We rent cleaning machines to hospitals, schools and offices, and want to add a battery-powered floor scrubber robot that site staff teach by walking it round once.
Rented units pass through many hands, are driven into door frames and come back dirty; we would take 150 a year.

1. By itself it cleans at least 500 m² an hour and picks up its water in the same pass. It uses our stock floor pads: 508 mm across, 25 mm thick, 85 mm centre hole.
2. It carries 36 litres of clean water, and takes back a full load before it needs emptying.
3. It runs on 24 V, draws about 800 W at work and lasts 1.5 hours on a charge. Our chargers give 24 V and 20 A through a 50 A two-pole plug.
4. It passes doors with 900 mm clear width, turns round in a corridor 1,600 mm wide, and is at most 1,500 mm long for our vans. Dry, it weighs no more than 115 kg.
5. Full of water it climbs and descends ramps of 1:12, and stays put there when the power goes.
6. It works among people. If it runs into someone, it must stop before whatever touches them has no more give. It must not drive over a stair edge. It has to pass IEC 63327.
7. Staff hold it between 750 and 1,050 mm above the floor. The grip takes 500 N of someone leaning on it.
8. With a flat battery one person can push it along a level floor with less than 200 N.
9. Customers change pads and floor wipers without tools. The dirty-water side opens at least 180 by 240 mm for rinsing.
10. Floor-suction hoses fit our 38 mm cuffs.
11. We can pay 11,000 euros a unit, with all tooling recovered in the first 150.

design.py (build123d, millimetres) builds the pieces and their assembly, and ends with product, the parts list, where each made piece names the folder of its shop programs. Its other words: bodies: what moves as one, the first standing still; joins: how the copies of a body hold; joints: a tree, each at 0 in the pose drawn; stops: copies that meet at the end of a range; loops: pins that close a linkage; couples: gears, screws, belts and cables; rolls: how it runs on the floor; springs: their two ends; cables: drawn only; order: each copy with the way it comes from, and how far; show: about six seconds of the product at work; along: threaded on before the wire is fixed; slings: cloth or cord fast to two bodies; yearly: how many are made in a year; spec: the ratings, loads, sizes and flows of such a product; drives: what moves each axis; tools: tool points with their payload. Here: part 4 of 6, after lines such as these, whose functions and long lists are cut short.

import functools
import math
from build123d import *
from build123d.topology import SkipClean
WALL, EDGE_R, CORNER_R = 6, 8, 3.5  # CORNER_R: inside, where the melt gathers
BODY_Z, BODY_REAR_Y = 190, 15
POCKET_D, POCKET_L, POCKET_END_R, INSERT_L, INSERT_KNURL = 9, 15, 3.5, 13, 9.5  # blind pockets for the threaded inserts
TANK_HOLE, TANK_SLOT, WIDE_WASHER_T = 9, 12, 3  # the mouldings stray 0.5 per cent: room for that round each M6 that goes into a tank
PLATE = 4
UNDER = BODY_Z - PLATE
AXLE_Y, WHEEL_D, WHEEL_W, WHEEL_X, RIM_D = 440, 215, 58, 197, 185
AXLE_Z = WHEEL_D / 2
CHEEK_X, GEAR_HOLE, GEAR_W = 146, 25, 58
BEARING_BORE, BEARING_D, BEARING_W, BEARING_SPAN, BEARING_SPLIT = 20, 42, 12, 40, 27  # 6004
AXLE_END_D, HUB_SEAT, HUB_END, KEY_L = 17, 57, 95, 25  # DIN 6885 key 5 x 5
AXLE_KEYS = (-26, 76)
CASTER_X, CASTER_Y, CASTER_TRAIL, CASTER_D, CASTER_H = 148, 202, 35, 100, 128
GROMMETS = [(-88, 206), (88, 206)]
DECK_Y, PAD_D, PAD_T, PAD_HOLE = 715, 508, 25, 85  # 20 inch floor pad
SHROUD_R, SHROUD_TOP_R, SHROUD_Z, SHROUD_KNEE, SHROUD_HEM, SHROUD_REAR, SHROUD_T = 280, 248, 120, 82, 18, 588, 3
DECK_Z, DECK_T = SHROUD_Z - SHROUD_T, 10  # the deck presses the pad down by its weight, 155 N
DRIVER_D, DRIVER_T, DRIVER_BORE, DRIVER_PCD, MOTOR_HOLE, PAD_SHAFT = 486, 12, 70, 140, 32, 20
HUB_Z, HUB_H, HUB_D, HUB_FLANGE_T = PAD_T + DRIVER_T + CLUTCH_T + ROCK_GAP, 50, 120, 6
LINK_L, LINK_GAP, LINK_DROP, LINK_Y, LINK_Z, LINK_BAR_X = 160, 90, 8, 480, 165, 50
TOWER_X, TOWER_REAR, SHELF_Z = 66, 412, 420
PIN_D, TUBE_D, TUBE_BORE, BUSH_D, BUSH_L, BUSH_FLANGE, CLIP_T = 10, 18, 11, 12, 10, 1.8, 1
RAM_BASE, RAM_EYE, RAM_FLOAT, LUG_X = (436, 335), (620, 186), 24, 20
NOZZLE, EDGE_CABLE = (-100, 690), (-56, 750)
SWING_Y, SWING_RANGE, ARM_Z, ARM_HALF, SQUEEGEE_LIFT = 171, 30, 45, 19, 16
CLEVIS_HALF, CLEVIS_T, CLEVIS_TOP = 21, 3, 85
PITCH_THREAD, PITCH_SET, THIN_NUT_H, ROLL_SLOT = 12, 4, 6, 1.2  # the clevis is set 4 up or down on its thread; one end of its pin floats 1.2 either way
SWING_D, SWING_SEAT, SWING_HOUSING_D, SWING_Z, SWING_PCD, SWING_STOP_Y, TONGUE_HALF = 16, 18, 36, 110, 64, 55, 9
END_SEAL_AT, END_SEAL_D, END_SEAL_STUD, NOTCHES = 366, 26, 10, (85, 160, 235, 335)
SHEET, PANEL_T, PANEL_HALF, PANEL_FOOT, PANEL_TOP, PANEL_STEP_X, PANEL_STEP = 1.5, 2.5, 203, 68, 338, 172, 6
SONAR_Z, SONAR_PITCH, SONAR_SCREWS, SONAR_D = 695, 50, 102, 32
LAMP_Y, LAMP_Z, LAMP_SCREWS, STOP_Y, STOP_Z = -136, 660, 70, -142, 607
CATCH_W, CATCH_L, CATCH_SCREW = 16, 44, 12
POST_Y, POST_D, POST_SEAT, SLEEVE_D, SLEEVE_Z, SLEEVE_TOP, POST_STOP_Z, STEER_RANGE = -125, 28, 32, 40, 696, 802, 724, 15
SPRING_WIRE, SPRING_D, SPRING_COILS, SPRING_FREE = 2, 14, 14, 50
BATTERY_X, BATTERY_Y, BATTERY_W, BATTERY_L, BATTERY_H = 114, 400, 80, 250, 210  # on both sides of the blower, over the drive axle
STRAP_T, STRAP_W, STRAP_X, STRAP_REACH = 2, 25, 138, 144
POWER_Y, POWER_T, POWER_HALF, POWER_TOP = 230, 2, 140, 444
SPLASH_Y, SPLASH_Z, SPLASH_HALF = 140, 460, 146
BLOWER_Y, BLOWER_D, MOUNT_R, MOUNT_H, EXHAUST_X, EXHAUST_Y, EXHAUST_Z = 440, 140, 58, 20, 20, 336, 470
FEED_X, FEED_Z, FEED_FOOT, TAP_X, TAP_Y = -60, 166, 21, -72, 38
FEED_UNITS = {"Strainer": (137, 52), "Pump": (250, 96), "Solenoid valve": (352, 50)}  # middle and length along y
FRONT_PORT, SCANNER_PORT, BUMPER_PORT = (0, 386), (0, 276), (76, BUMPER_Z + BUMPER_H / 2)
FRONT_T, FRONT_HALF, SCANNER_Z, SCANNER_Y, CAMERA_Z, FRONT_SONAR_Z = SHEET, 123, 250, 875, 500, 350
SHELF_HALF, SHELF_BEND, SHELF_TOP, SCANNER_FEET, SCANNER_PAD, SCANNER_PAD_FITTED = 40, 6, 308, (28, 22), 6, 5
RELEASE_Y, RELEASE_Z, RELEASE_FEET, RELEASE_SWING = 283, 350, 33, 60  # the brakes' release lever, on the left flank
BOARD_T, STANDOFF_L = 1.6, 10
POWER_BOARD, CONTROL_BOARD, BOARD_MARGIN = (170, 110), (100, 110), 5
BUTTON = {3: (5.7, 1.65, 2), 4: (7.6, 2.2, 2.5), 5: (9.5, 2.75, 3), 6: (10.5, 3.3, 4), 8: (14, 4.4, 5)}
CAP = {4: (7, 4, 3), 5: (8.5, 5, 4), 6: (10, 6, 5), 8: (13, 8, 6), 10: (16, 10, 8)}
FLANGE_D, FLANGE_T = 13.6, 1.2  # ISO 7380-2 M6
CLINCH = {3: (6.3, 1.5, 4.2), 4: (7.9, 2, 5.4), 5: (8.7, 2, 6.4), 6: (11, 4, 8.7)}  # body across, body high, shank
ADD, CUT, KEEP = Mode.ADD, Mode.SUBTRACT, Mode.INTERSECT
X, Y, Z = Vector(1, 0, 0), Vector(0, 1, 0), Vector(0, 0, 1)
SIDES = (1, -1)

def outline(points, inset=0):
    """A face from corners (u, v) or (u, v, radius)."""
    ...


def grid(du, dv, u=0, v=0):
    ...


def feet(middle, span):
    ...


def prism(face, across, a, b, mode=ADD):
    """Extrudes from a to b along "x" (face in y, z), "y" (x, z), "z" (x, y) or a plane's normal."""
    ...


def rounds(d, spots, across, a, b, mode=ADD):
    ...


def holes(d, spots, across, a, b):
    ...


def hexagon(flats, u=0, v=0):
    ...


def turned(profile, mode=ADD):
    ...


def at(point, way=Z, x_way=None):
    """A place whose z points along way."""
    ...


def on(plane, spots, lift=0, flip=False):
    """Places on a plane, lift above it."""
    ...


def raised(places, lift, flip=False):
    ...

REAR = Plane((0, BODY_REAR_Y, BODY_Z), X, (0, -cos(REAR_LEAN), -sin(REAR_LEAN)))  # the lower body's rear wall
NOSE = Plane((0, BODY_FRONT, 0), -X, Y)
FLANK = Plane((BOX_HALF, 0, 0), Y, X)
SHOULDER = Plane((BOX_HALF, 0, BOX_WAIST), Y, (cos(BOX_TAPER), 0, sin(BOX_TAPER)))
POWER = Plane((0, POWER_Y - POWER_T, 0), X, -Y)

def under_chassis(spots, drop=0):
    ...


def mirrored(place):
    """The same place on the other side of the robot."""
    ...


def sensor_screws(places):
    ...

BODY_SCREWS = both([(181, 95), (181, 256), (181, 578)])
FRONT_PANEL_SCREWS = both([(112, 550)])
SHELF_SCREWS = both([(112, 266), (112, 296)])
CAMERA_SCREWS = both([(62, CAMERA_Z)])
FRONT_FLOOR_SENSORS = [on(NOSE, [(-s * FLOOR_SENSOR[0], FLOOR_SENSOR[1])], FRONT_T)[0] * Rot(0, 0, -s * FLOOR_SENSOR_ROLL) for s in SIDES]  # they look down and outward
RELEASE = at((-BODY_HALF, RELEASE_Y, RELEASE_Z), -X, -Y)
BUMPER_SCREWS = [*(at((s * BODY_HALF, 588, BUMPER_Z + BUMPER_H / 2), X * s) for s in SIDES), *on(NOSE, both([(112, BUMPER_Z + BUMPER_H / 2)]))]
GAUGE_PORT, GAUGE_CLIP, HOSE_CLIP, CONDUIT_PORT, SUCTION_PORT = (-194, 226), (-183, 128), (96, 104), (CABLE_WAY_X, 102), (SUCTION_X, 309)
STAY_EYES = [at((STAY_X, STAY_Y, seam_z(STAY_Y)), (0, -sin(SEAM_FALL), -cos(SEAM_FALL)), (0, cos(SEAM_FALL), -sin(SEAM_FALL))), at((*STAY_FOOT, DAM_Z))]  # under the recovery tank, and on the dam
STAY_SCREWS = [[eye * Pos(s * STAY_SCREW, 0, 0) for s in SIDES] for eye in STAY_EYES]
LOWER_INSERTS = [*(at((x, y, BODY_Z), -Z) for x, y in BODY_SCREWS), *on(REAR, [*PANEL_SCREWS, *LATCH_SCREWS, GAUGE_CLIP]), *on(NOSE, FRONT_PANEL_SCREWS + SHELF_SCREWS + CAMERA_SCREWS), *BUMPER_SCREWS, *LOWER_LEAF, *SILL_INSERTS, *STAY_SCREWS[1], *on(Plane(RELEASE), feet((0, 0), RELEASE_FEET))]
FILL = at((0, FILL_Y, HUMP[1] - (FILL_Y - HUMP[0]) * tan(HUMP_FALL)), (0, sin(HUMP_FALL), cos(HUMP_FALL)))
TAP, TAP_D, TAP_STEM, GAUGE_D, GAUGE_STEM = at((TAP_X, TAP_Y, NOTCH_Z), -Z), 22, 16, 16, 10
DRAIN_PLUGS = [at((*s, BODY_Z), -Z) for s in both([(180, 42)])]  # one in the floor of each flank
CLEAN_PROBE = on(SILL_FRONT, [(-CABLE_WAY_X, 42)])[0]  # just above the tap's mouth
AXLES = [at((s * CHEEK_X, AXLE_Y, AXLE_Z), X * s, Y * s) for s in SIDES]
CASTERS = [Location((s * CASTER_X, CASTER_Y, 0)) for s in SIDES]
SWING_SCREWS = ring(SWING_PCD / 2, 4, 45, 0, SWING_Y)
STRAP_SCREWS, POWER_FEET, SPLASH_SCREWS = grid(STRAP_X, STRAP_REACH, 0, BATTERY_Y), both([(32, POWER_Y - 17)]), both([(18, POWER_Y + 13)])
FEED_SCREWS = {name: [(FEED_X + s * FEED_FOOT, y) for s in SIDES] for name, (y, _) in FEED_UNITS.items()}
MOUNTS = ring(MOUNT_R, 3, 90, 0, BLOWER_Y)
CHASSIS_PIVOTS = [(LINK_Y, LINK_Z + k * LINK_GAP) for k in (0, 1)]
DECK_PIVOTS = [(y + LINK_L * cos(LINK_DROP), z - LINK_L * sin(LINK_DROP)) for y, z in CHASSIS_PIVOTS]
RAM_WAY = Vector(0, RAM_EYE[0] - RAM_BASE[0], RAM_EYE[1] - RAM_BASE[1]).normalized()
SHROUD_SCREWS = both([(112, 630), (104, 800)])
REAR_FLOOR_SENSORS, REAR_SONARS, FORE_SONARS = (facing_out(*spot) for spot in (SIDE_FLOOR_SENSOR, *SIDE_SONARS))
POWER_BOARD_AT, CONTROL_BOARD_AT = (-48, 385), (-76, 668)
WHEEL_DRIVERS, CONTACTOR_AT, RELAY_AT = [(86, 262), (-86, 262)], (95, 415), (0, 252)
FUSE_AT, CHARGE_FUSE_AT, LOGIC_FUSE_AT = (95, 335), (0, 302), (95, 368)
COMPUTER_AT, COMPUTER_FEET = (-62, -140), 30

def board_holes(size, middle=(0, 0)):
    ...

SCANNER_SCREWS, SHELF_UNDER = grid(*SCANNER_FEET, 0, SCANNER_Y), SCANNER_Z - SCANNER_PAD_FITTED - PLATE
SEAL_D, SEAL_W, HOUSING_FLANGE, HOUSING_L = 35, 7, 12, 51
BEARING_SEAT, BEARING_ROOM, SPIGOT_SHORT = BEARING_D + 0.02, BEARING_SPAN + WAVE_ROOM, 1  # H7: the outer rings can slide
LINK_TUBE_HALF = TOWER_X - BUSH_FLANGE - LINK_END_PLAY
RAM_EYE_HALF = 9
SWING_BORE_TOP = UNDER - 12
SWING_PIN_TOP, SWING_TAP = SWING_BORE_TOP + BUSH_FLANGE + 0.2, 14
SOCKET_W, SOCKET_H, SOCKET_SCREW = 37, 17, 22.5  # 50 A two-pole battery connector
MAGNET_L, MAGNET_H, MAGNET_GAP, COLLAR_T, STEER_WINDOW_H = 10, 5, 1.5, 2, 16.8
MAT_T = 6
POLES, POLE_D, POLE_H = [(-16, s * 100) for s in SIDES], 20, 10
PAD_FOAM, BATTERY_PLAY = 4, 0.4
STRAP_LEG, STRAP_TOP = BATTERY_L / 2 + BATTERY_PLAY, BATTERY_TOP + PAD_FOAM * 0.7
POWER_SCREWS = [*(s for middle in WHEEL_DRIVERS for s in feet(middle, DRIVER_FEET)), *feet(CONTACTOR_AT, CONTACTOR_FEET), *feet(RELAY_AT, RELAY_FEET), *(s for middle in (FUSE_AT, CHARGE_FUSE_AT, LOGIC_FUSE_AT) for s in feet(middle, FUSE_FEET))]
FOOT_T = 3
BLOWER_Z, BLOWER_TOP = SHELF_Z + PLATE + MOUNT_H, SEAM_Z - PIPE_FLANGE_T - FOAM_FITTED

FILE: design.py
def make_grommet(hole, sheet, wall=2):
    r, lip = hole / 2, hole / 2 + 1.2
    with BuildPart() as p:
        turned([(r - wall, -sheet - 2), (lip, -sheet - 2, 0.8), (lip, -sheet), (r, -sheet), (r, 0), (r + 2.5, 0), (r + 2.5, 2, -1), (r - wall, 2)])
    return p.part


def make_tank_bush(hole, stem):
    """A fitting's stem squeezes it by a seventh."""
    r, bore = hole / 2, stem / 2 - 0.5
    with BuildPart() as p:
        turned([(bore, -WALL - 2), (r - 0.5, -WALL - 2), (r + 0.6, -WALL - 0.5), (r + 0.6, -WALL), (r, -WALL), (r, 0), (r + 2.5, 0), (r + 2.5, 2, -1), (bore, 2)])
    return p.part


# ---------------------------------------------------------------- fasteners
def make_screw(standard, d, length):
    across, high, key = (BUTTON if standard == "ISO7380" else CAP)[d]
    crown = [(across / 2, high * 0.15), (across * 0.42, high * 0.68), (across * 0.22, high)] if standard == "ISO7380" else [(across / 2, high, d / 12)]
    with BuildPart() as p:
        turned([(0, -length), (d / 2, -length, d / 10), (d / 2, 0), (across / 2, 0), *crown, (0, high)])
        prism(hexagon(key), "z", high * 0.4, high, CUT)
    return p.part


def make_flange_screw(length):
    across, high, key = BUTTON[6]
    with BuildPart() as p:
        turned([(0, -length), (3, -length, 0.6), (3, 0), (FLANGE_D / 2, 0), (FLANGE_D / 2, FLANGE_T, 0.4), (across / 2, FLANGE_T), (across * 0.4, high * 0.8), (across * 0.24, high), (0, high)])
        prism(hexagon(key), "z", high * 0.4, high, CUT)
    return p.part


def make_thin_nut(d, flats):
    with BuildPart() as p:
        prism(hexagon(flats), "z", 0, THIN_NUT_H)
        holes(d, [(0, 0)], "z", 0, THIN_NUT_H)
    return p.part


def make_lock_nut(d, flats, high, total):
    with BuildPart() as p:
        prism(hexagon(flats), "z", 0, high)
        rounds(flats * 0.92, [(0, 0)], "z", high, total)
        holes(d, [(0, 0)], "z", 0, total)
    return p.part


def make_clinch_nut(d):
    across, high, shank = CLINCH[d]
    with BuildPart() as p:
        turned([(d / 2, -0.9), (shank / 2, -0.9), (shank / 2, 0), (across / 2, 0), (across / 2, high), (d / 2, high)])
    return p.part


def make_tank_insert():
    """Set hot into its pocket, where the melt fills the knurl and the waist."""
    r = (POCKET_D + 0.1) / 2  # the knurl, drawn at its mean diameter
    with BuildPart() as p:
        turned([(3, -INSERT_L), (r, -INSERT_L, 1), (r, -7.5), (r - 0.6, -7.5), (r - 0.6, -5.5), (r, -5.5), (r, 0), (3, 0)])
    return p.part


def make_insert(d, length):
    with BuildPart() as p:
        turned([(d / 2, -length), (d / 2 + 0.5, -length), (d / 2 + 0.5, 0), (d / 2, 0)])
    return p.part


def make_dowel(d, length):
    with BuildPart() as p:
        turned([(0, 0), (d / 2, 0, 0.5), (d / 2, length, 0.5), (0, length)])
    return p.part


def make_e_clip(groove, across, t):
    with BuildPart() as p:
        rounds(across, [(0, 0)], "z", 0, t)
        holes(groove, [(0, 0)], "z", 0, t)
        prism(outline([(0, -groove * 0.41), (groove * 0.3, -groove * 0.41), (across, -groove * 0.7), (across, groove * 0.7), (groove * 0.3, groove * 0.41), (0, groove * 0.41)]), "z", 0, t, CUT)
    return p.part


# ---------------------------------------------------------------- what the robot is made of
PIECES = {}
BLACK, GLOSS, WHITE, DARK, BRIGHT = "#141414 paint", "#0a0a0a paint", "#eef0f2 plastic", "#1c1c1e plastic", "stainless steel"
S235, DC01, INOX, ALU, POM = "mild steel S235", "steel DC01", "stainless steel 304", "aluminium 6061-T6", "acetal (POM)"


def made(name, material, finish, **more):
    PIECES[name] = {"folder": name.lower().replace(" ", "_"), "material": material, "finish": finish, **more}


def bought(name, sold_as, finish=None, material=None, grams=None, **more):
    words = {"finish": finish, "material": material, "grams": grams, **more}
    PIECES[name] = {"bought": sold_as, **{k: v for k, v in words.items() if v}}


def thread(d, start, end, male=False, pitch=None):
    return {"male": male, "d": d, "pitch": pitch or {3: 0.5, 4: 0.7, 5: 0.8, 6: 1, 8: 1.25, 12: 1.75}[d], "from": list(start), "to": list(end)}


def tapped(d, spots, z0, z1):
    return [thread(d, (*s, z0), (*s, z1)) for s in spots]


for name in ("Lower body", "Upper shell"):
    made(name, "HDPE", WHITE)
for name in ("Chassis plate", "Cheek", "Caster bracket", "Tower", "Blower shelf", "Link bar", "Link tube", "Deck plate", "Deck tower", "Arm", "Arm tube", "Gusset", "Post sleeve", "Battery stop", "Cross tie", "Swing stop", "Lug bridge", "Base lug", "Deck lug", "Box spine", "Post bulkhead", "Panel rib", "Panel rail", "Sill plate", "Sensor lug"):
    made(name, S235, BLACK)
for name in ("Lower panel", "Upper panel", "Display pod", "Box bracket", "Box base", "Box hood", "Right box side", "Left box side", "Box cover", "Cover tongue", "Front panel", "Bumper band", "Battery strap", "Power plate", "Right fork", "Left fork", "Right end bracket", "Left end bracket", "Blade guard"):
    made(name, DC01, BLACK)
for name in ("Handlebar", "Crossbar", "Crossbar cap", "Right horn", "Left horn", "Post"):
    made(name, S235, GLOSS)
for name in ("Link pin", "Arm pin", "Clevis", "Swing pin", "Front band", "Post collar", "Spring lever"):
    made(name, INOX, BRIGHT)
for name in ("Bearing housing", "Swing housing", "Pad hub"):
    made(name, ALU, "aluminium")
for name in ("Suction elbow", "Inlet spout", "Debris basket", "Float cage", "Switch housing", "Lid hook", "Lid grip", "Clutch plate", "Pad clip"):
    made(name, "PA12", DARK)
made("Rear band", INOX, BRIGHT, flexible=True)
made("Lid", "PC", "#3a3c40 plastic")
made("Shroud", "ABS", "#26282c plastic")
made("Standpipe", "HDPE", WHITE)
made("Pipe flange", "HDPE", WHITE)
made("Axle", "steel C45", "zinc steel")
made("Actuator spacer", POM, WHITE)
made("Guide roller", POM, WHITE)
made("Pad driver", "ABS", "grey plastic")
made("Squeegee bar", "aluminium 6063-T6", "aluminium")
made("Rear blade", "rubber NR", "#a98a45 rubber")
made("Front blade", "rubber NR", "#a98a45 rubber")
made("Foam ring", "foam", "black rubber")
made("Battery mat", "rubber NR", "black rubber")
made("Battery pad", "foam", "black rubber")
made("Outlet", ALU, "#8e9094 paint")
made("Trap", "HDPE", WHITE)
made("Exhaust pipe", "PVC", "grey plastic")
made("Switch plate", "aluminium 5052-H32", "aluminium")
made("Splash cover", "aluminium 5052-H32", "aluminium")
made("Scanner shelf", "aluminium 5052-H32", "aluminium")
made("Power board", "FR4", "green plastic")
made("Control board", "FR4", "green plastic")

WHEEL_MOTOR = "brushless geared motor 24 V 100 W, right-angle, ratio 30, hollow shaft 17, with 0.35 N m brake, cable release and encoder"
PAD_MOTOR = "permanent-magnet geared motor 24 V 400 W, ratio 16, 180 rpm"
DECK_RAM, WIRE_RAM = "self-locking linear actuator 24 V 30 W, 750 N, with limit switches", "self-locking linear actuator 24 V 10 W, 200 N, with limit switches"
CASTER, WHEEL, HINGE, LATCH = "swivel caster 100 x 36, stem M12", "drive wheel 215 x 58, keyed bore 17", "butt hinge 200, stainless", "draw latch, stainless"
BRAKE_LEVER, DISPLAY, KEEPER = "brake release lever for two Bowden cables, with detents and switch 24 V 1 A", "touch display 9 inch 24 V 6 W", "latch keeper with rubber roller and slotted foot, stainless"
bought("Wheel gearmotor", WHEEL_MOTOR, "dark grey paint", "aluminium", 2900, threads=[thread(6, (s * GEAR_W / 2, *h), (s * (GEAR_W / 2 - 16), *h)) for s in SIDES for h in grid(GEAR_HOLE, GEAR_HOLE)])
bought("Hollow shaft", WHEEL_MOTOR, "steel", "steel", 200)
bought("Pad gearmotor", PAD_MOTOR, "black paint", "aluminium", 5600, threads=tapped(8, grid(MOTOR_HOLE, MOTOR_HOLE), 0, 16))
bought("Pad shaft", PAD_MOTOR, "steel", "steel", 330, threads=tapped(8, [(0, 0)], HUB_Z + 2, HUB_Z + 24))
bought("Deck actuator", DECK_RAM, "aluminium", "aluminium", 800)
bought("Deck actuator rod", DECK_RAM, BRIGHT, "stainless steel", 150)
bought("Wire actuator", WIRE_RAM, "aluminium", "aluminium", 380)
bought("Wire actuator rod", WIRE_RAM, BRIGHT, "stainless steel", 50)
bought("Wheel rim", WHEEL, "#77797d plastic", "aluminium", 750)
bought("Tyre", WHEEL, "#232427 rubber", "rubber", 600)
bought("Caster top", CASTER, "zinc steel", "steel", 200, threads=[thread(12, (0, 0, CASTER_H + 2), (0, 0, CASTER_H + 24), True)])
bought("Caster fork", CASTER, "zinc steel", "steel", 330)
bought("Caster hub", CASTER, "#b9b4a8 plastic", "PA6", 110)
bought("Caster tyre", CASTER, "#38383a rubber", "rubber", 170)
bought("Bearing inner", "BEARING 6004")
bought("Bearing outer", "BEARING 6004")
bought("Wave washer", "wave spring washer 35 x 41.5 x 0.4 for bearing 6004, 3 high", "steel", "spring steel", flexible=True)
bought("Lip seal", "shaft seal 20 x 35 x 7, NBR", "black rubber", "rubber NBR", 8)
bought("Key 5", "parallel key DIN 6885 A 5 x 5 x 25", "steel", "steel")
bought("Key 6", "parallel key DIN 6885 A 6 x 6 x 32", "steel", "steel")
bought("Wheel washer", "large washer 6.4 x 24 x 2, stainless", BRIGHT, "stainless steel")
bought("Wide washer", "heavy washer DIN 7349 6.4 x 17 x 3, stainless", BRIGHT, "stainless steel")
bought("Hub washer", "shaft end washer 8.4 x 24 x 4, stainless", BRIGHT, "stainless steel")
bought("Bush 10", "flanged polymer plain bush 10 x 12 x 10", DARK, "acetal")
bought("Bush 16", "flanged polymer plain bush 16 x 18 x 12", DARK, "acetal")
bought("Bush 28", "flanged polymer plain bush 28 x 32 x 15", DARK, "acetal")
bought("Pad", "floor pad 508 x 25, non-woven", "#9b2d30 rubber", "felt", 330)
bought("Nozzle", "swivel hose elbow 8, stem M8", "brass", "brass", threads=[thread(8, (0, 0, 0), (0, 0, -12), True)])
bought("Pad grip", "hook facing for pad drivers, ring 480 x 250, self-adhesive", DARK, "fabric", 150)
bought("Wheel sleeve", "spacer 8 x 6.2 x 42, stainless", BRIGHT, "stainless steel")
bought("Shroud edge", "pressure-sensitive foam safety bumper 42 high, 85 deep, overtravel 60, 8.2 kOhm, cut to the outline, self-adhesive", "black rubber", "foam", 290)
bought("Deck grommet", "rubber grommet 10, long groove", "black rubber", "rubber")
bought("Support wheel", "rubber wheel 50 x 36, plain bore 8", "#6c7178 rubber", "rubber", 70)
bought("Spacer 10", "spacer 12 x 6.4 x 10, stainless", BRIGHT, "stainless steel")
bought("Spacer 12", "spacer 12 x 6.4 x 12, stainless", BRIGHT, "stainless steel")
bought("Roller sleeve", "spacer 10 x 6.4 x 14, stainless", BRIGHT, "stainless steel")
bought("Stop spacer", "spacer 16 x 10.2 x 24, stainless", BRIGHT, "stainless steel")
bought("Centring spring", f"extension spring {SPRING_WIRE} x {SPRING_D}, free length {SPRING_FREE}, 6.5 N/mm, crossed hooks", "zinc steel", "spring steel")
bought("End seal", "buffer 26 x 13 of closed-cell EPDM, stud M6 x 10 stainless", "black rubber", "rubber EPDM", 8, threads=[thread(6, (0, 0, 0), (0, 0, -END_SEAL_STUD), True)])
bought("Scanner pad", "rubber spacer 12 x 5.3 x 6, EPDM", "black rubber", "rubber EPDM")
bought("Release base", BRAKE_LEVER, "black paint", "aluminium", 140)
bought("Release lever", BRAKE_LEVER, "#e8c020 paint", "aluminium", 50)
bought("Toggle latch", "weld-on toggle latch 75, stainless", BRIGHT, "stainless steel")
bought("Band stud", "grooved pin with neck DIN 1469 C 6 x 16, stainless", BRIGHT, "stainless steel")
bought("Knob", "star knob 32 with stud M8 x 20", DARK, "PA6", 25, threads=[thread(8, (0, 0, 0), (0, 0, -20), True)])
bought("Lift eye", "eye bolt M6, stainless", BRIGHT, "stainless steel", threads=[thread(6, (0, 0, 0), (0, 0, -12), True)])
bought("Hose ring", "ring bolt M6, black", GLOSS, "steel", threads=[thread(6, (0, 0, 0), (0, 0, -8), True)])
bought("Snap hook", "snap hook 60 with crimped wire eye, stainless", BRIGHT, "stainless steel")
bought("Suction hose", "corrugated suction hose 38", "#dcdcc8 plastic", "TPE", 170, flexible=True)
bought("Trap cuff", "hose cuff 38 x 58", "black rubber", "rubber")
bought("Port cuff", "hose cuff 38 x 48", "black rubber", "rubber")
bought("Drain hose", "corrugated drain hose 32", "#111112 plastic", "TPE", 220, flexible=True)
bought("Drain cap", "hose cuff 32 with cap", "black rubber", "rubber")
bought("Hose clamp", "worm-drive hose clamp 32 to 50, band 9, stainless", BRIGHT, "stainless steel", 20)
bought("Drain elbow", "spin-weld hose elbow 32, polyethylene", WHITE, "HDPE")
bought("Exhaust elbow", "solvent-weld pipe elbow 40", "grey plastic", "PVC")
bought("Conduit", "corrugated polyurethane conduit 26", "#111112 plastic", "TPU", 30, flexible=True)
bought("Drain clip", "stand-off pipe clip 44", DARK, "PA6")
bought("Hose clip", "pipe clip 38", "#d9d6c8 plastic", "PA6")
bought("Gauge elbow", "hose elbow 10, push-in", "#d9d6d0 plastic", "acetal")
bought("Gauge clip", "P-clip 14", "#d9d6d0 plastic", "PA6")
bought("Fill cap", "vented push-in tank plug 110, EPDM", "black rubber", "rubber EPDM")
bought("Drain plug", "push-in tank plug 22, EPDM", "black rubber", "rubber EPDM")
bought("Level probe", "optical level switch 5 V, push-in stem 10", DARK, "PC", 12)
for d in (16, 22):
    bought(f"Tank bush {d}", f"top-hat tank grommet {d}, EPDM", "black rubber", "rubber EPDM")
bought("Pad eye", f"pad eye 56 x 16 with holes of {TANK_HOLE}, stainless", BRIGHT, "stainless steel")
bought("Stay cord", "braided polyester cord 4", "black rubber", "fabric", 8, flexible=True)
bought("Thumb screw", "flat knurled screw DIN 653 M6 x 20, stainless", BRIGHT, "stainless steel", threads=[thread(6, (0, 0, 0), (0, 0, -20), True)])
bought("Blade screw", "high knurled screw DIN 464 M5 x 12, stainless", BRIGHT, "stainless steel", threads=[thread(5, (0, 0, 0), (0, 0, -12), True)])
bought("Lid seal", "soft foam sealing strip 10 x 10, self-adhesive", "black rubber", "foam")
bought("Sealing washer", "sealing washer 6 x 14 x 2, EPDM", "black rubber", "rubber EPDM")
bought("Pipe seal", "push-fit sleeve seal 40 x 46 x 16, EPDM", "black rubber", "rubber EPDM")
bought("Float ball", "hollow ball 40, polypropylene, wall 6", WHITE, "PP", 20, rattles=True)  # it floats up to its seat when the tank is full
bought("Lower leaf", HINGE, BRIGHT, "stainless steel")
bought("Upper leaf", HINGE, BRIGHT, "stainless steel")
bought("Latch base", LATCH, BRIGHT, "stainless steel", 45)
bought("Latch lever", LATCH, "#c9d0d6 paint", "stainless steel", 45)
bought("Latch keeper", KEEPER, BRIGHT, "stainless steel", 20)
bought("Keeper roller", KEEPER, "black rubber", "rubber EPDM")
bought("Cover catch", "edge catch 44 x 16, stainless", BRIGHT, "stainless steel", threads=tapped(3, [(0, s * CATCH_SCREW) for s in SIDES], 0, 5.5))
bought("Bumper edge", "pressure-sensitive foam safety bumper 34 high, 8.2 kOhm, cut to the outline, self-adhesive", "black rubber", "foam", 450)
bought("Tube plug", "ribbed tube plug 22", DARK, "HDPE")
bought("Lanyard loop", "lanyard, red woven band", "#d42a32 plastic", "fabric", 6, flexible=True)
bought("Lanyard buckle", "breakaway buckle 8 x 12 for a lanyard", DARK, "acetal")
bought("Battery", "lithium iron phosphate battery 12 V 60 Ah with protection circuit and thermistor, for series use", DARK, "ABS", 7250)
bought("Pole boot", "battery terminal boot 20", "black rubber", "rubber")
bought("Blower", "bypass vacuum blower 24 V 300 W, 10 kPa", "black paint", "aluminium", 1900, threads=tapped(6, [(x, y - BLOWER_Y) for x, y in MOUNTS], BLOWER_Z, BLOWER_Z + 11))
bought("Rubber mount", "rubber mount 18 x 20, M6 male and female", "black rubber", "steel", 18, threads=[thread(6, (0, 0, 0), (0, 0, 9)), thread(6, (0, 0, MOUNT_H), (0, 0, MOUNT_H + 8), True)])
bought("Strainer", "in-line mesh strainer 8", "grey plastic", "PP", 60)
bought("Pump", "diaphragm metering pump 24 V 8 W", DARK, "PP", 280)
bought("Solenoid valve", "solenoid valve 24 V 5 W, normally closed", DARK, "PA6", 130)
bought("Tap", "tank outlet with tap and gauge branch", "#3a3a3c plastic", "PP", 70)
bought("Wheel driver", "brushless motor driver 24 V 15 A with speed limit, brake output and safe-torque-off input", "aluminium", "aluminium", 220)
bought("Contactor", "contactor 80 A with mirror contact, coil 24 V 3 W with suppressor", DARK, "PA6", 260)
bought("Fuse holder", "bolt-down fuse 60 A in its holder", DARK, "PA6", 60)
bought("Charge fuse", "bolt-down fuse 30 A in its holder", DARK, "PA6", 60)
bought("Logic fuse", "blade fuse 4 A in its bolt-down holder", DARK, "PA6", 50)
bought("Safety relay", "safety relay 24 V 3 W with monitored reset, muting input and three outputs, for a stop loop and two 8.2 kOhm edges", "#e8c020 plastic", "PA6", 190)
bought("Computer", "fanless navigation computer 24 V 25 W with modem and inertial sensor", "aluminium", "aluminium", 600, threads=tapped(4, feet((0, 0), COMPUTER_FEET), 0, 10))
bought("Terminal block", "terminal block, 2 x 8 poles", "grey plastic", "PA6", 25, threads=tapped(4, [(0, -22), (0, 22)], 0, 10))
bought("Laser scanner", "laser scanner 270 degrees, 24 V 5 W", DARK, "aluminium", 500, threads=tapped(5, grid(*SCANNER_FEET), 0, 10))
bought("Camera", "depth camera 5 V 3 W", "dark grey paint", "aluminium", 110)
bought("Floor sensor", "infrared drop sensor 5 V, range 1 m", DARK, "ABS", 25)
bought("Side sonar", "sealed ultrasonic sensor 5 V, beam 120 x 30 degrees, RS-485", DARK, "ABS", 20)
bought("Sonar", "ultrasonic sensor pair 5 V", DARK, "ABS", 70, threads=tapped(4, feet((0, 0), SONAR_SCREWS / 2), 0, -10))
bought("Display", DISPLAY, DARK, "ABS", 450)
bought("Display glass", DISPLAY, "#5fb4ee plastic", "PC", 60)
bought("Antenna", "blade antenna with elbow, panel mount", GLOSS, "ABS", 45, threads=[thread(10, (0, 0, 0), (-6, 0, 0), True, 1)])
bought("Steering sensor", "contactless magnetic angle sensor 5 V", "aluminium", "aluminium", 90)
bought("Magnet screw", "diametral sensor magnet in a hexagon screw M6 x 10", BRIGHT, "stainless steel", 6, threads=[thread(6, (0, 0, 0), (0, 0, -MAGNET_L), True)])
bought("Keypad", "membrane keypad, two keys, self-adhesive", "#2c2c2e plastic", "PC")
bought("Amber lamp", "amber LED marker lamp 24 V 2 W", "#e08a12 plastic", "PC", 60, threads=tapped(4, feet((0, 0), LAMP_SCREWS / 2), 0, 10))
bought("Charge socket", "two-pole battery connector 50 A with pilot contacts, panel flange with threaded inserts", "#a3151b plastic", "PC", 35, threads=tapped(3, feet((0, 0), SOCKET_SCREW), -PANEL_T, -PANEL_T - 8))
for d in (10, 22, 28, 32):
    bought(f"Grommet {d}", f"rubber grommet {d}", "black rubber", "rubber")
bought("Board post", "self-adhesive board support 7 x 8", WHITE, "PA6")
for name, sold_as, finish, d, grams in [
    ("Yellow button", "square push button 16, two contacts 24 V 1 A", "#e8b020 plastic", 16, 12),
    ("Green lamp", "green pilot lamp 16, 24 V 0.3 W", "#35e0a0 plastic", 16, 12),
    ("Red button", "push button 16, 24 V 1 A", "#e0402c plastic", 16, 12),
    ("Reset button", "push button 16, 24 V 1 A", "#d42a32 plastic", 16, 12),
    ("Tether switch", "tether kill switch 16 with its key, 24 V 1 A", "#d42a32 plastic", 16, 18),
    ("Key switch", "key switch 22 with its key, 24 V 5 A", "chrome", 22, 60),
    ("Stop button", "emergency stop button 22, head 60, two break contacts 24 V 6 A", "#ee4a16 plastic", 22, 90),
]:
    bought(name, sold_as, finish, "PC", grams, threads=[thread(d, (0, 0, 0), (0, 0, -12), True, 1)])
bought("Stop plate", "yellow legend plate 22 x 56", "#e8c020 plastic", "ABS")
for d in (10, 16, 22):
    bought(f"Ring nut {d}", f"panel nut M{d} x 1", "zinc steel", "brass", threads=[thread(d, (0, 0, 0), (0, 0, 4), False, 1)])
bought("Tank insert", f"knurled brass heat-set insert M6 x {INSERT_L} for polyethylene, {INSERT_KNURL} over the knurl", "brass", "brass", threads=[thread(6, (0, 0, 0), (0, 0, -INSERT_L))])
for name, sold_as in {"Insert M4": "INSERT M4x8", "Insert M6": "INSERT M6x12", "Clinch nut M3": "CLINCH M3", "Clinch nut M4": "CLINCH M4", "Clinch nut M5": "CLINCH M5", "Clinch nut M6": "CLINCH M6", "Standoff": "STANDOFF M3x10", "Lock nut M4": "ISO10511 M4", "Lock nut M6": "ISO7040 M6", "Lock nut M12": "ISO7040 M12", "Thin nut M12": "ISO4035 M12", "Washer M4": "ISO7089 M4", "Washer M5": "ISO7089 M5", "Washer M6": "ISO7089 M6", "Clip 8": "DIN6799 8", "Stud": "ISO2338 6x16"}.items():
    bought(name, sold_as, BRIGHT if "Insert" not in name else None)

# ---------------------------------------------------------------- where each copy goes, in the order of assembly
PLACES, BODIES, JOINS, ORDER = {}, {"chassis": []}, [], []
_open = [ORDER]
HOME = Location()


def copies_of(piece, places, body):
    places = [places] if isinstance(places, Location) else list(places)
    known = PLACES.setdefault(piece, [])
    names = [f"{piece}-{len(known) + k + 1}" for k in range(len(places))]
    known += places
    BODIES.setdefault(body, []).extend(names)
    return names


def step(names, way, travel, **more):
    if isinstance(way, list):
        _open[-1].append({"put": names, "path": [[round(c, 3) for c in w] for w in way], **more})
    elif way is None:
        _open[-1].append({"put": names, **more})
    else:
        _open[-1].append({"put": names, "from": [round(c, 5) for c in way], "travel": travel, **more})


def put(piece, places, body, way="own", travel=60, join=None, to=(), along_with=(), **more):
    """Places copies of a piece and brings them in, by default each along its own z. join, to: how and to what they are fixed."""
    names = copies_of(piece, places, body)
    for k, name in enumerate(names if join else []):
        JOINS.extend([name, other, join] for other in ([to] if isinstance(to, str) else to if len(names) == 1 else [to[k % len(to)]]))
    if isinstance(way, str):
        ways = {}
        for name, place in zip(names, PLACES[piece][-len(names):]):
            ways.setdefault(tuple(round(c * (1 if way == "own" else -1), 5) for c in place.z_axis.direction), []).append(name)
        for w, same in ways.items():
            step([*same, *along_with], w, travel)
    else:
        step([*names, *along_with], way, travel, **more)
    return names[0] if len(names) == 1 else names


def screws(kind, size, places, body):
    """Button head or socket cap screws, stainless; size is (d, length). Those without a lock nut go in with thread locker."""
    name = f"{kind} M{size[0]}x{size[1]}"
    bought(name, f"{'ISO7380' if kind == 'Button' else 'ISO4762'} M{size[0]}x{size[1]}", BRIGHT)
    return put(name, places, body, travel=size[1] + 4)


def tank_screws(length, places, body):
    """M6 screws into a tank's inserts: their flanges cover the wide holes."""
    name = f"Flange screw M6x{length}"
    bought(name, f"flanged button head screw ISO 7380-2 M6 x {length}, stainless", BRIGHT, "stainless steel", threads=[thread(6, (0, 0, 0), (0, 0, -length), True)])
    return put(name, places, body, travel=length + 4)


class group:
    """What is built aside, and then brought in as one."""

    def __init__(self, name, way, travel=300, **more):
        self.name, self.way, self.travel, self.more = name, way, travel, more

    def __enter__(self):
        _open.append([])

    def __exit__(self, *_):
        steps = _open.pop()
        _open[-1].append({"group": self.name, "steps": steps})
        step(["@" + self.name], self.way, self.travel, **self.more)


def pin_with_clips(piece, place, half, body, way):
    put(piece, place, body, way, 160)
    put("Clip 8", [place * Location((0, 0, z), (0, 0, 0)) for z in (half + 0.25, -half - 0.25 - CLIP_T)], body, -place.x_axis.direction, 20)


def across(y, z, clip_side=-Y):
    """A place on a pin that lies along x; its clips come from clip_side."""
    return at((0, y, z), X, -clip_side)


def bushes(tube, place, half, body, piece="Bush 10"):
    put(piece, [place * Location((0, 0, s * half), (90 - 90 * s, 0, 0)) for s in SIDES], body, travel=20, join="press", to=tube)


SIDE_NAME = {1: "right", -1: "left"}

# Chassis: one MIG-welded frame
plate = put("Chassis plate", HOME, "chassis", None)
put("Clinch nut M6", [*(Location((*s, BODY_Z)) for s in SWING_SCREWS), *under_chassis(STRAP_SCREWS)], "chassis", travel=10, join="press", to=plate)
cheeks = put("Cheek", [Location((x, AXLE_Y, AXLE_Z)) for x in (CHEEK_X, -CHEEK_X - PLATE)], "chassis", -Z, join="weld", to=plate)
put("Cross tie", Location((0, AXLE_Y + 40, 0)), "chassis", -Z, join="weld", to=cheeks)

put("Swing stop", Location((0, SWING_Y + SWING_STOP_Y, 0)), "chassis", -Z, join="weld", to=plate)
put("Caster bracket", CASTERS, "chassis", -Z, join="weld", to=plate)
put("Sensor lug", [*REAR_FLOOR_SENSORS, *REAR_SONARS, *FORE_SONARS], "chassis", -Z, join="weld", to=plate)
put("Battery stop", [Location((s * BATTERY_X + k * (BATTERY_W / 2 + BATTERY_PLAY + STRAP_T), BATTERY_Y + 20, BODY_Z), (0, 0, 90 * k)) for s in SIDES for k in SIDES], "chassis", Z, join="weld", to=plate)
towers = put("Tower", [Location((x, 0, 0)) for x in (TOWER_X, -TOWER_X - PLATE)], "chassis", Z, join="weld", to=plate)
bridge = put("Lug bridge", HOME, "chassis", -Y, 120, "weld", towers)
put("Base lug", [Location((x, 0, 0)) for x in (LUG_X, -LUG_X - PLATE)], "chassis", Y, 120, "weld", bridge)
put("Blower shelf", HOME, "chassis", Z, join="weld", to=towers)
put("Grommet 32", [Location((*g, BODY_Z)) for g in GROMMETS], "chassis", travel=20, join="snap", to=plate)

# Pad deck on its actuator and two links
RAM = at((0, *RAM_BASE), RAM_WAY, X)


def pin_actuator(pivot, body, way_in):
    for s in SIDES:
        put("Actuator spacer", at((s * (RAM_EYE_HALF + 0.2), *pivot), X * s), body, [*way_in, X * s * 300])
    pin_with_clips("Arm pin", across(*pivot, Z), LUG_X + PLATE, body, X)


put("Deck actuator", RAM, "deck actuator", RAM_WAY, 330, along_with=copies_of("Deck actuator rod", RAM, "deck actuator rod"))
pin_actuator(RAM_BASE, "chassis", [Z * 60, -Y * 60])
for k, body in ((1, "upper link"), (0, "lower link")):
    with group(body, RAM_WAY):
        ends = [across(*CHASSIS_PIVOTS[k]), across(*DECK_PIVOTS[k])]
        first = put("Link bar", Location((LINK_BAR_X, *CHASSIS_PIVOTS[k]), (-LINK_DROP, 0, 0)), body, None)
        tubes = put("Link tube", ends, body, -X, 140, "weld", first)
        put("Link bar", Location((-LINK_BAR_X - PLATE, *CHASSIS_PIVOTS[k]), (-LINK_DROP, 0, 0)), body, -X, 30, "weld", tubes)
        for tube, end in zip(tubes, ends):
            bushes(tube, end, LINK_TUBE_HALF, body)
    pin_with_clips("Link pin", across(*CHASSIS_PIVOTS[k], Y), TOWER_X + PLATE, "chassis", X)

with group("deck", -Z, 320):
    deck = put("Deck plate", HOME, "deck", None)
    put("Deck tower", [Location((x, 0, 0)) for x in (TOWER_X, -TOWER_X - PLATE)], "deck", Z, join="weld", to=deck)
    put("Deck lug", [Location((x, 0, 0)) for x in (LUG_X, -LUG_X - PLATE)], "deck", Z, 140, "weld", deck)
    put("Deck grommet", Location((*EDGE_CABLE, DECK_Z)), "deck", travel=20, join="snap", to=deck)
    PAD_AXIS = Location((0, DECK_Y, 0))
    put("Pad gearmotor", PAD_AXIS * Pos(0, 0, DECK_Z), "deck", Z, 90, along_with=copies_of("Pad shaft", PAD_AXIS, "pad"))
    screws("Cap", (8, 20), [at((*s, DECK_Z - DECK_T), -Z) for s in grid(MOTOR_HOLE, MOTOR_HOLE, 0, DECK_Y)], "deck")
    put("Key 6", PAD_AXIS * Pos(0, PAD_SHAFT / 2 - 3.5, HUB_Z + HUB_H / 2 + 3), "pad", Y, 10, "press", "Pad shaft-1")
    put("Pad hub", PAD_AXIS * Location((0, 0, HUB_Z), (0, 0, 90)), "pad", -Z)
    put("Hub washer", at((0, DECK_Y, HUB_Z), -Z), "pad", travel=20)
    screws("Cap", (8, 20), at((0, DECK_Y, HUB_Z - 4), -Z), "pad")
    shroud = put("Shroud", PAD_AXIS, "deck", Z, 320)
    put("Shroud edge", PAD_AXIS, "deck", Y, 60, "glue", shroud)
    put("Washer M5", [Location((*s, SHROUD_Z)) for s in SHROUD_SCREWS], "deck", travel=10)
    screws("Button", (5, 12), [Location((*s, SHROUD_Z + 1)) for s in SHROUD_SCREWS], "deck")
    put("Nozzle", Location((*NOZZLE, DECK_Z)), "deck", Z, 20)
for pivot in DECK_PIVOTS:
    pin_with_clips("Link pin", across(*pivot, Y if pivot == DECK_PIVOTS[1] else Z), TOWER_X + PLATE, "deck", X)
pin_actuator(RAM_EYE, "deck", [-Y * 40 + Z * 16])

# Blower
with group("blower", Z, 300):
    blower = put("Blower", Location((0, BLOWER_Y, 0)), "chassis", None)
    put("Rubber mount", [Location((*m, SHELF_Z + PLATE)) for m in MOUNTS], "chassis", -Z, 12)
    exhaust = put("Exhaust elbow", Location((EXHAUST_X, EXHAUST_Y, EXHAUST_Z)), "chassis", -Y, 40, "glue", blower)
    put("Exhaust pipe", Location((EXHAUST_X, EXHAUST_Y, 0)), "chassis", -Z, 40, "glue", exhaust)
    put("Foam ring", Location((0, BLOWER_Y, BLOWER_TOP)), "chassis", Z, 20, "glue", blower)
screws("Button", (6, 10), [at((*m, SHELF_Z), -Z) for m in MOUNTS], "chassis")

# Wheel drives and casters
for s, axle, caster in zip(SIDES, AXLES, CASTERS):
    wheel = f"{SIDE_NAME[s]} wheel"
    put("Wheel gearmotor", Location((s * (CHEEK_X - GEAR_W / 2), AXLE_Y, AXLE_Z)), "chassis", [-X * 3 * s, -Z * 200], along_with=copies_of("Hollow shaft", axle, wheel))
    with group(f"{wheel} hub", X * s, 120):
        housing = put("Bearing housing", axle, "chassis", None)
        put("Lip seal", axle * Pos(0, 0, BEARING_ROOM), "chassis", -X * s, 60, "press", housing)
        put("Wave washer", axle * Pos(0, 0, BEARING_SPAN), "chassis", -X * s, 60)
        with group(f"{wheel} axle", -X * s, 110):
            shaft = put("Axle", axle, wheel, None)
            for z, way in ((0, -X * s), (BEARING_SPAN - BEARING_W, X * s)):
                outer = copies_of("Bearing outer", axle * Pos(0, 0, z), "chassis")
                put("Bearing inner", axle * Pos(0, 0, z), wheel, way, 90, "press", shaft, outer)
        put("Key 5", [axle * Pos(0, AXLE_END_D / 2 - 3, z) for z in AXLE_KEYS], wheel, axle.y_axis.direction, 10, "press", shaft)
    screws("Cap", (6, 25), [axle * Pos(*h, HOUSING_FLANGE) for h in grid(GEAR_HOLE, GEAR_HOLE)], "chassis")
    put("Wheel rim", axle, wheel, X * s, 70, along_with=copies_of("Tyre", axle, wheel))
    put("Wheel washer", axle * Pos(0, 0, HUB_END), wheel, travel=20)
    screws("Cap", (6, 16), axle * Pos(0, 0, HUB_END + 2), wheel)
    hub = caster * at((0, -CASTER_TRAIL, CASTER_D / 2), X)
    rest = [*copies_of("Caster fork", caster, f"{SIDE_NAME[s]} caster"), *(c for n in ("Caster hub", "Caster tyre") for c in copies_of(n, hub, f"{SIDE_NAME[s]} caster wheel"))]
    put("Caster top", caster, "chassis", -Z, 60, along_with=rest)
    put("Lock nut M12", caster * Pos(0, 0, CASTER_H + PLATE), "chassis", travel=80)

# Squeegee pivot and water line
SWING = Location((0, SWING_Y, 0))
with group("swing pivot", -Z, 60):
    housing = put("Swing housing", SWING, "chassis", None)
    put("Bush 16", [SWING * Pos(0, 0, SWING_BORE_TOP), SWING * at((0, 0, SWING_Z), -Z)], "chassis", travel=30, join="press", to=housing)
    with group("clevis", -Z, 110):
        clevis = put("Clevis", SWING, "clevis", None)
        put("Thin nut M12", SWING * at((0, 0, CLEVIS_TOP - CLEVIS_T), -Z), "clevis", travel=60, join="weld", to=clevis)  # TIG
        with group("swing pin", Z, 20):
            put("Swing pin", SWING, "clevis", None)
            put("Thin nut M12", SWING * Pos(0, 0, CLEVIS_TOP), "clevis", -Z, 24)  # it locks the squeegee's pitch
    put("Wheel washer", SWING * Pos(0, 0, SWING_PIN_TOP), "clevis", travel=20)
    screws("Button", (6, 12), SWING * Pos(0, 0, SWING_PIN_TOP + 2), "clevis")
for spot in SWING_SCREWS:
    put("Washer M6", under_chassis([spot], 6), "chassis", [-Z * 30, X * 2 * spot[0], -Z * 200])
screws("Cap", (6, 16), under_chassis(SWING_SCREWS, 7.6), "chassis")
for name, (y, _) in FEED_UNITS.items():
    put(name, Location((FEED_X, y, UNDER)), "chassis", [-Z * 20, Y * 30, -Z * 200] if name == "Pump" else -Z)
    put("Washer M4", under_chassis(FEED_SCREWS[name], FOOT_T), "chassis", travel=10)
    screws("Button", (4, 8), under_chassis(FEED_SCREWS[name], FOOT_T + 0.8), "chassis")

# Power plate and batteries
with group("power plate", Z):
    power = put("Power plate", HOME, "chassis", None)
    put("Clinch nut M6", [Location((*f, BODY_Z + POWER_T)) for f in POWER_FEET], "chassis", travel=10, join="press", to=power)
    put("Clinch nut M4", [*on(POWER, POWER_SCREWS, -POWER_T, True), *(at((*s, SPLASH_Z - POWER_T), -Z) for s in SPLASH_SCREWS)], "chassis", travel=8, join="press", to=power)
    put("Standoff", on(POWER, board_holes(POWER_BOARD, POWER_BOARD_AT), -POWER_T), "chassis", Y, 14, "press", power)
    put("Board post", on(POWER, [(POWER_BOARD_AT[0] - 8, POWER_BOARD_AT[1] + s * 51) for s in SIDES]), "chassis", travel=12, join="glue", to=power)
    put("Power board", on(POWER, [POWER_BOARD_AT], STANDOFF_L - POWER_T), "chassis")
    screws("Button", (3, 6), on(POWER, board_holes(POWER_BOARD, POWER_BOARD_AT), STANDOFF_L - POWER_T + BOARD_T), "chassis")
    put("Wheel driver", on(POWER, WHEEL_DRIVERS), "chassis")
    put("Contactor", on(POWER, [CONTACTOR_AT]), "chassis")
    put("Fuse holder", on(POWER, [FUSE_AT]), "chassis")
    put("Charge fuse", on(POWER, [CHARGE_FUSE_AT]), "chassis")
    put("Logic fuse", on(POWER, [LOGIC_FUSE_AT]), "chassis")
    put("Safety relay", on(POWER, [RELAY_AT]), "chassis")
    screws("Button", (4, 8), on(POWER, POWER_SCREWS, FOOT_T), "chassis")
screws("Button", (6, 12), under_chassis(POWER_FEET), "chassis")
BATTERIES = [Location((s * BATTERY_X, BATTERY_Y, BODY_Z + MAT_T), (0, 0, 90 - 90 * s)) for s in SIDES]
put("Battery mat", raised(BATTERIES, -MAT_T), "chassis", travel=300, join="glue", to=plate)
for s, place in zip(SIDES, BATTERIES):
    battery = put("Battery", place, "chassis", travel=300)
    put("Pole boot", [place * Pos(*pole, BATTERY_H) for pole in POLES], "chassis", travel=20, join="press", to=battery)
    with group(f"{SIDE_NAME[s]} strap", Z):
        over = Location((s * STRAP_X, BATTERY_Y, 0), (0, 0, 90))
        strap = put("Battery strap", over, "chassis", None)
        put("Battery pad", over * Pos(0, 0, STRAP_TOP - PAD_FOAM), "chassis", -Z, 230, "glue", strap)
screws("Button", (6, 12), [Location((*s, BODY_Z + STRAP_T)) for s in STRAP_SCREWS], "chassis")

# Lower body, with what it carries in front
with group("lower body", Z, 420):
    tank = put("Lower body", HOME, "chassis", None)
    put("Tank insert", LOWER_INSERTS, "chassis", travel=20, join="press", to=tank)  # set after moulding, as the rotational moulding machine takes no inserts
    put("Fill cap", FILL, "chassis", travel=20, join="snap", to=tank)
    put("Drain plug", DRAIN_PLUGS, "chassis", travel=20, join="snap", to=tank)
    tank_bushes = [put(name, place, "chassis", travel=14, join="snap", to=tank) for name, place in (("Tank bush 22", TAP), ("Tank bush 16", on(REAR, [GAUGE_PORT])), ("Tank bush 16", CLEAN_PROBE))]
    put("Level probe", CLEAN_PROBE, "chassis", travel=40, join="press", to=tank_bushes[2])
    stay_eyes = [put("Pad eye", STAY_EYES[1], "chassis", travel=200)]
    tank_screws(12, raised(STAY_SCREWS[1], 2), "chassis")
put("Wide washer", under_chassis(BODY_SCREWS), "chassis", travel=10)
screws("Button", (6, 16), under_chassis(BODY_SCREWS, WIDE_WASHER_T), "chassis")
put("Floor sensor", REAR_FLOOR_SENSORS, "chassis", -Z)
put("Side sonar", REAR_SONARS + FORE_SONARS, "chassis", travel=100)
screws("Button", (4, 8), raised(sensor_screws(REAR_FLOOR_SENSORS + REAR_SONARS + FORE_SONARS), FOOT_T), "chassis")
put("Release base", RELEASE, "chassis", travel=30, along_with=copies_of("Release lever", RELEASE, "brake release"))
tank_screws(12, on(Plane(RELEASE), feet((0, 0), RELEASE_FEET), FOOT_T), "chassis")
put("Splash cover", HOME, "chassis", Z, 360)
screws("Button", (4, 8), [Location((*s, SPLASH_Z + SHEET)) for s in SPLASH_SCREWS], "chassis")
put("Tap", Location(TAP.position), "chassis", -Z, 60, "press", tank_bushes[0])
band = put("Bumper band", HOME, "chassis", Y, 270)
tank_screws(12, raised(BUMPER_SCREWS, SHEET), "chassis")
with group("front panel", Y, 60):
    front = put("Front panel", HOME, "chassis", None)
    put("Clinch nut M4", raised(sensor_screws(FRONT_FLOOR_SENSORS), -FRONT_T, True), "chassis", travel=8, join="press", to=front)
    put("Floor sensor", FRONT_FLOOR_SENSORS, "chassis", travel=20)
    screws("Button", (4, 8), raised(sensor_screws(FRONT_FLOOR_SENSORS), FOOT_T), "chassis")
    put("Sonar", on(NOSE, [(0, FRONT_SONAR_Z)]), "chassis", -Y, 20)
    screws("Button", (4, 8), on(NOSE, feet((0, FRONT_SONAR_Z), SONAR_SCREWS / 2), FRONT_T), "chassis")
    put("Grommet 22", on(NOSE, [FRONT_PORT, SCANNER_PORT], FRONT_T), "chassis", travel=10, join="snap", to=front)
tank_screws(12, on(NOSE, FRONT_PANEL_SCREWS, FRONT_T), "chassis")
with group("scanner", Y, 60):
    put("Scanner shelf", HOME, "chassis", None)
    put("Scanner pad", [Location((*s, SHELF_UNDER + PLATE)) for s in SCANNER_SCREWS], "chassis", travel=10)
    put("Laser scanner", Location((0, SCANNER_Y, SCANNER_Z)), "chassis", travel=80)
    screws("Button", (5, 16), [at((*s, SHELF_UNDER), -Z) for s in SCANNER_SCREWS], "chassis")  # they squeeze the pads, and level the scan by a degree either way
tank_screws(16, on(NOSE, SHELF_SCREWS, FRONT_T + PLATE), "chassis")
put("Camera", on(NOSE, [(0, CAMERA_Z)], FRONT_T), "chassis")
tank_screws(16, on(NOSE, CAMERA_SCREWS, FRONT_T + FOOT_T), "chassis")
put("Bumper edge", HOME, "chassis", Y, 230, "glue", band)

# Rear box on the lower panel: one TIG-welded case
POST_AXIS = Location((0, POST_Y, 0))
LEFT_SHOULDER, LEFT_FLANK = (lambda spots, lift=0, plane=plane: [mirrored(p) for p in on(plane, spots, lift)] for plane in (SHOULDER, FLANK))
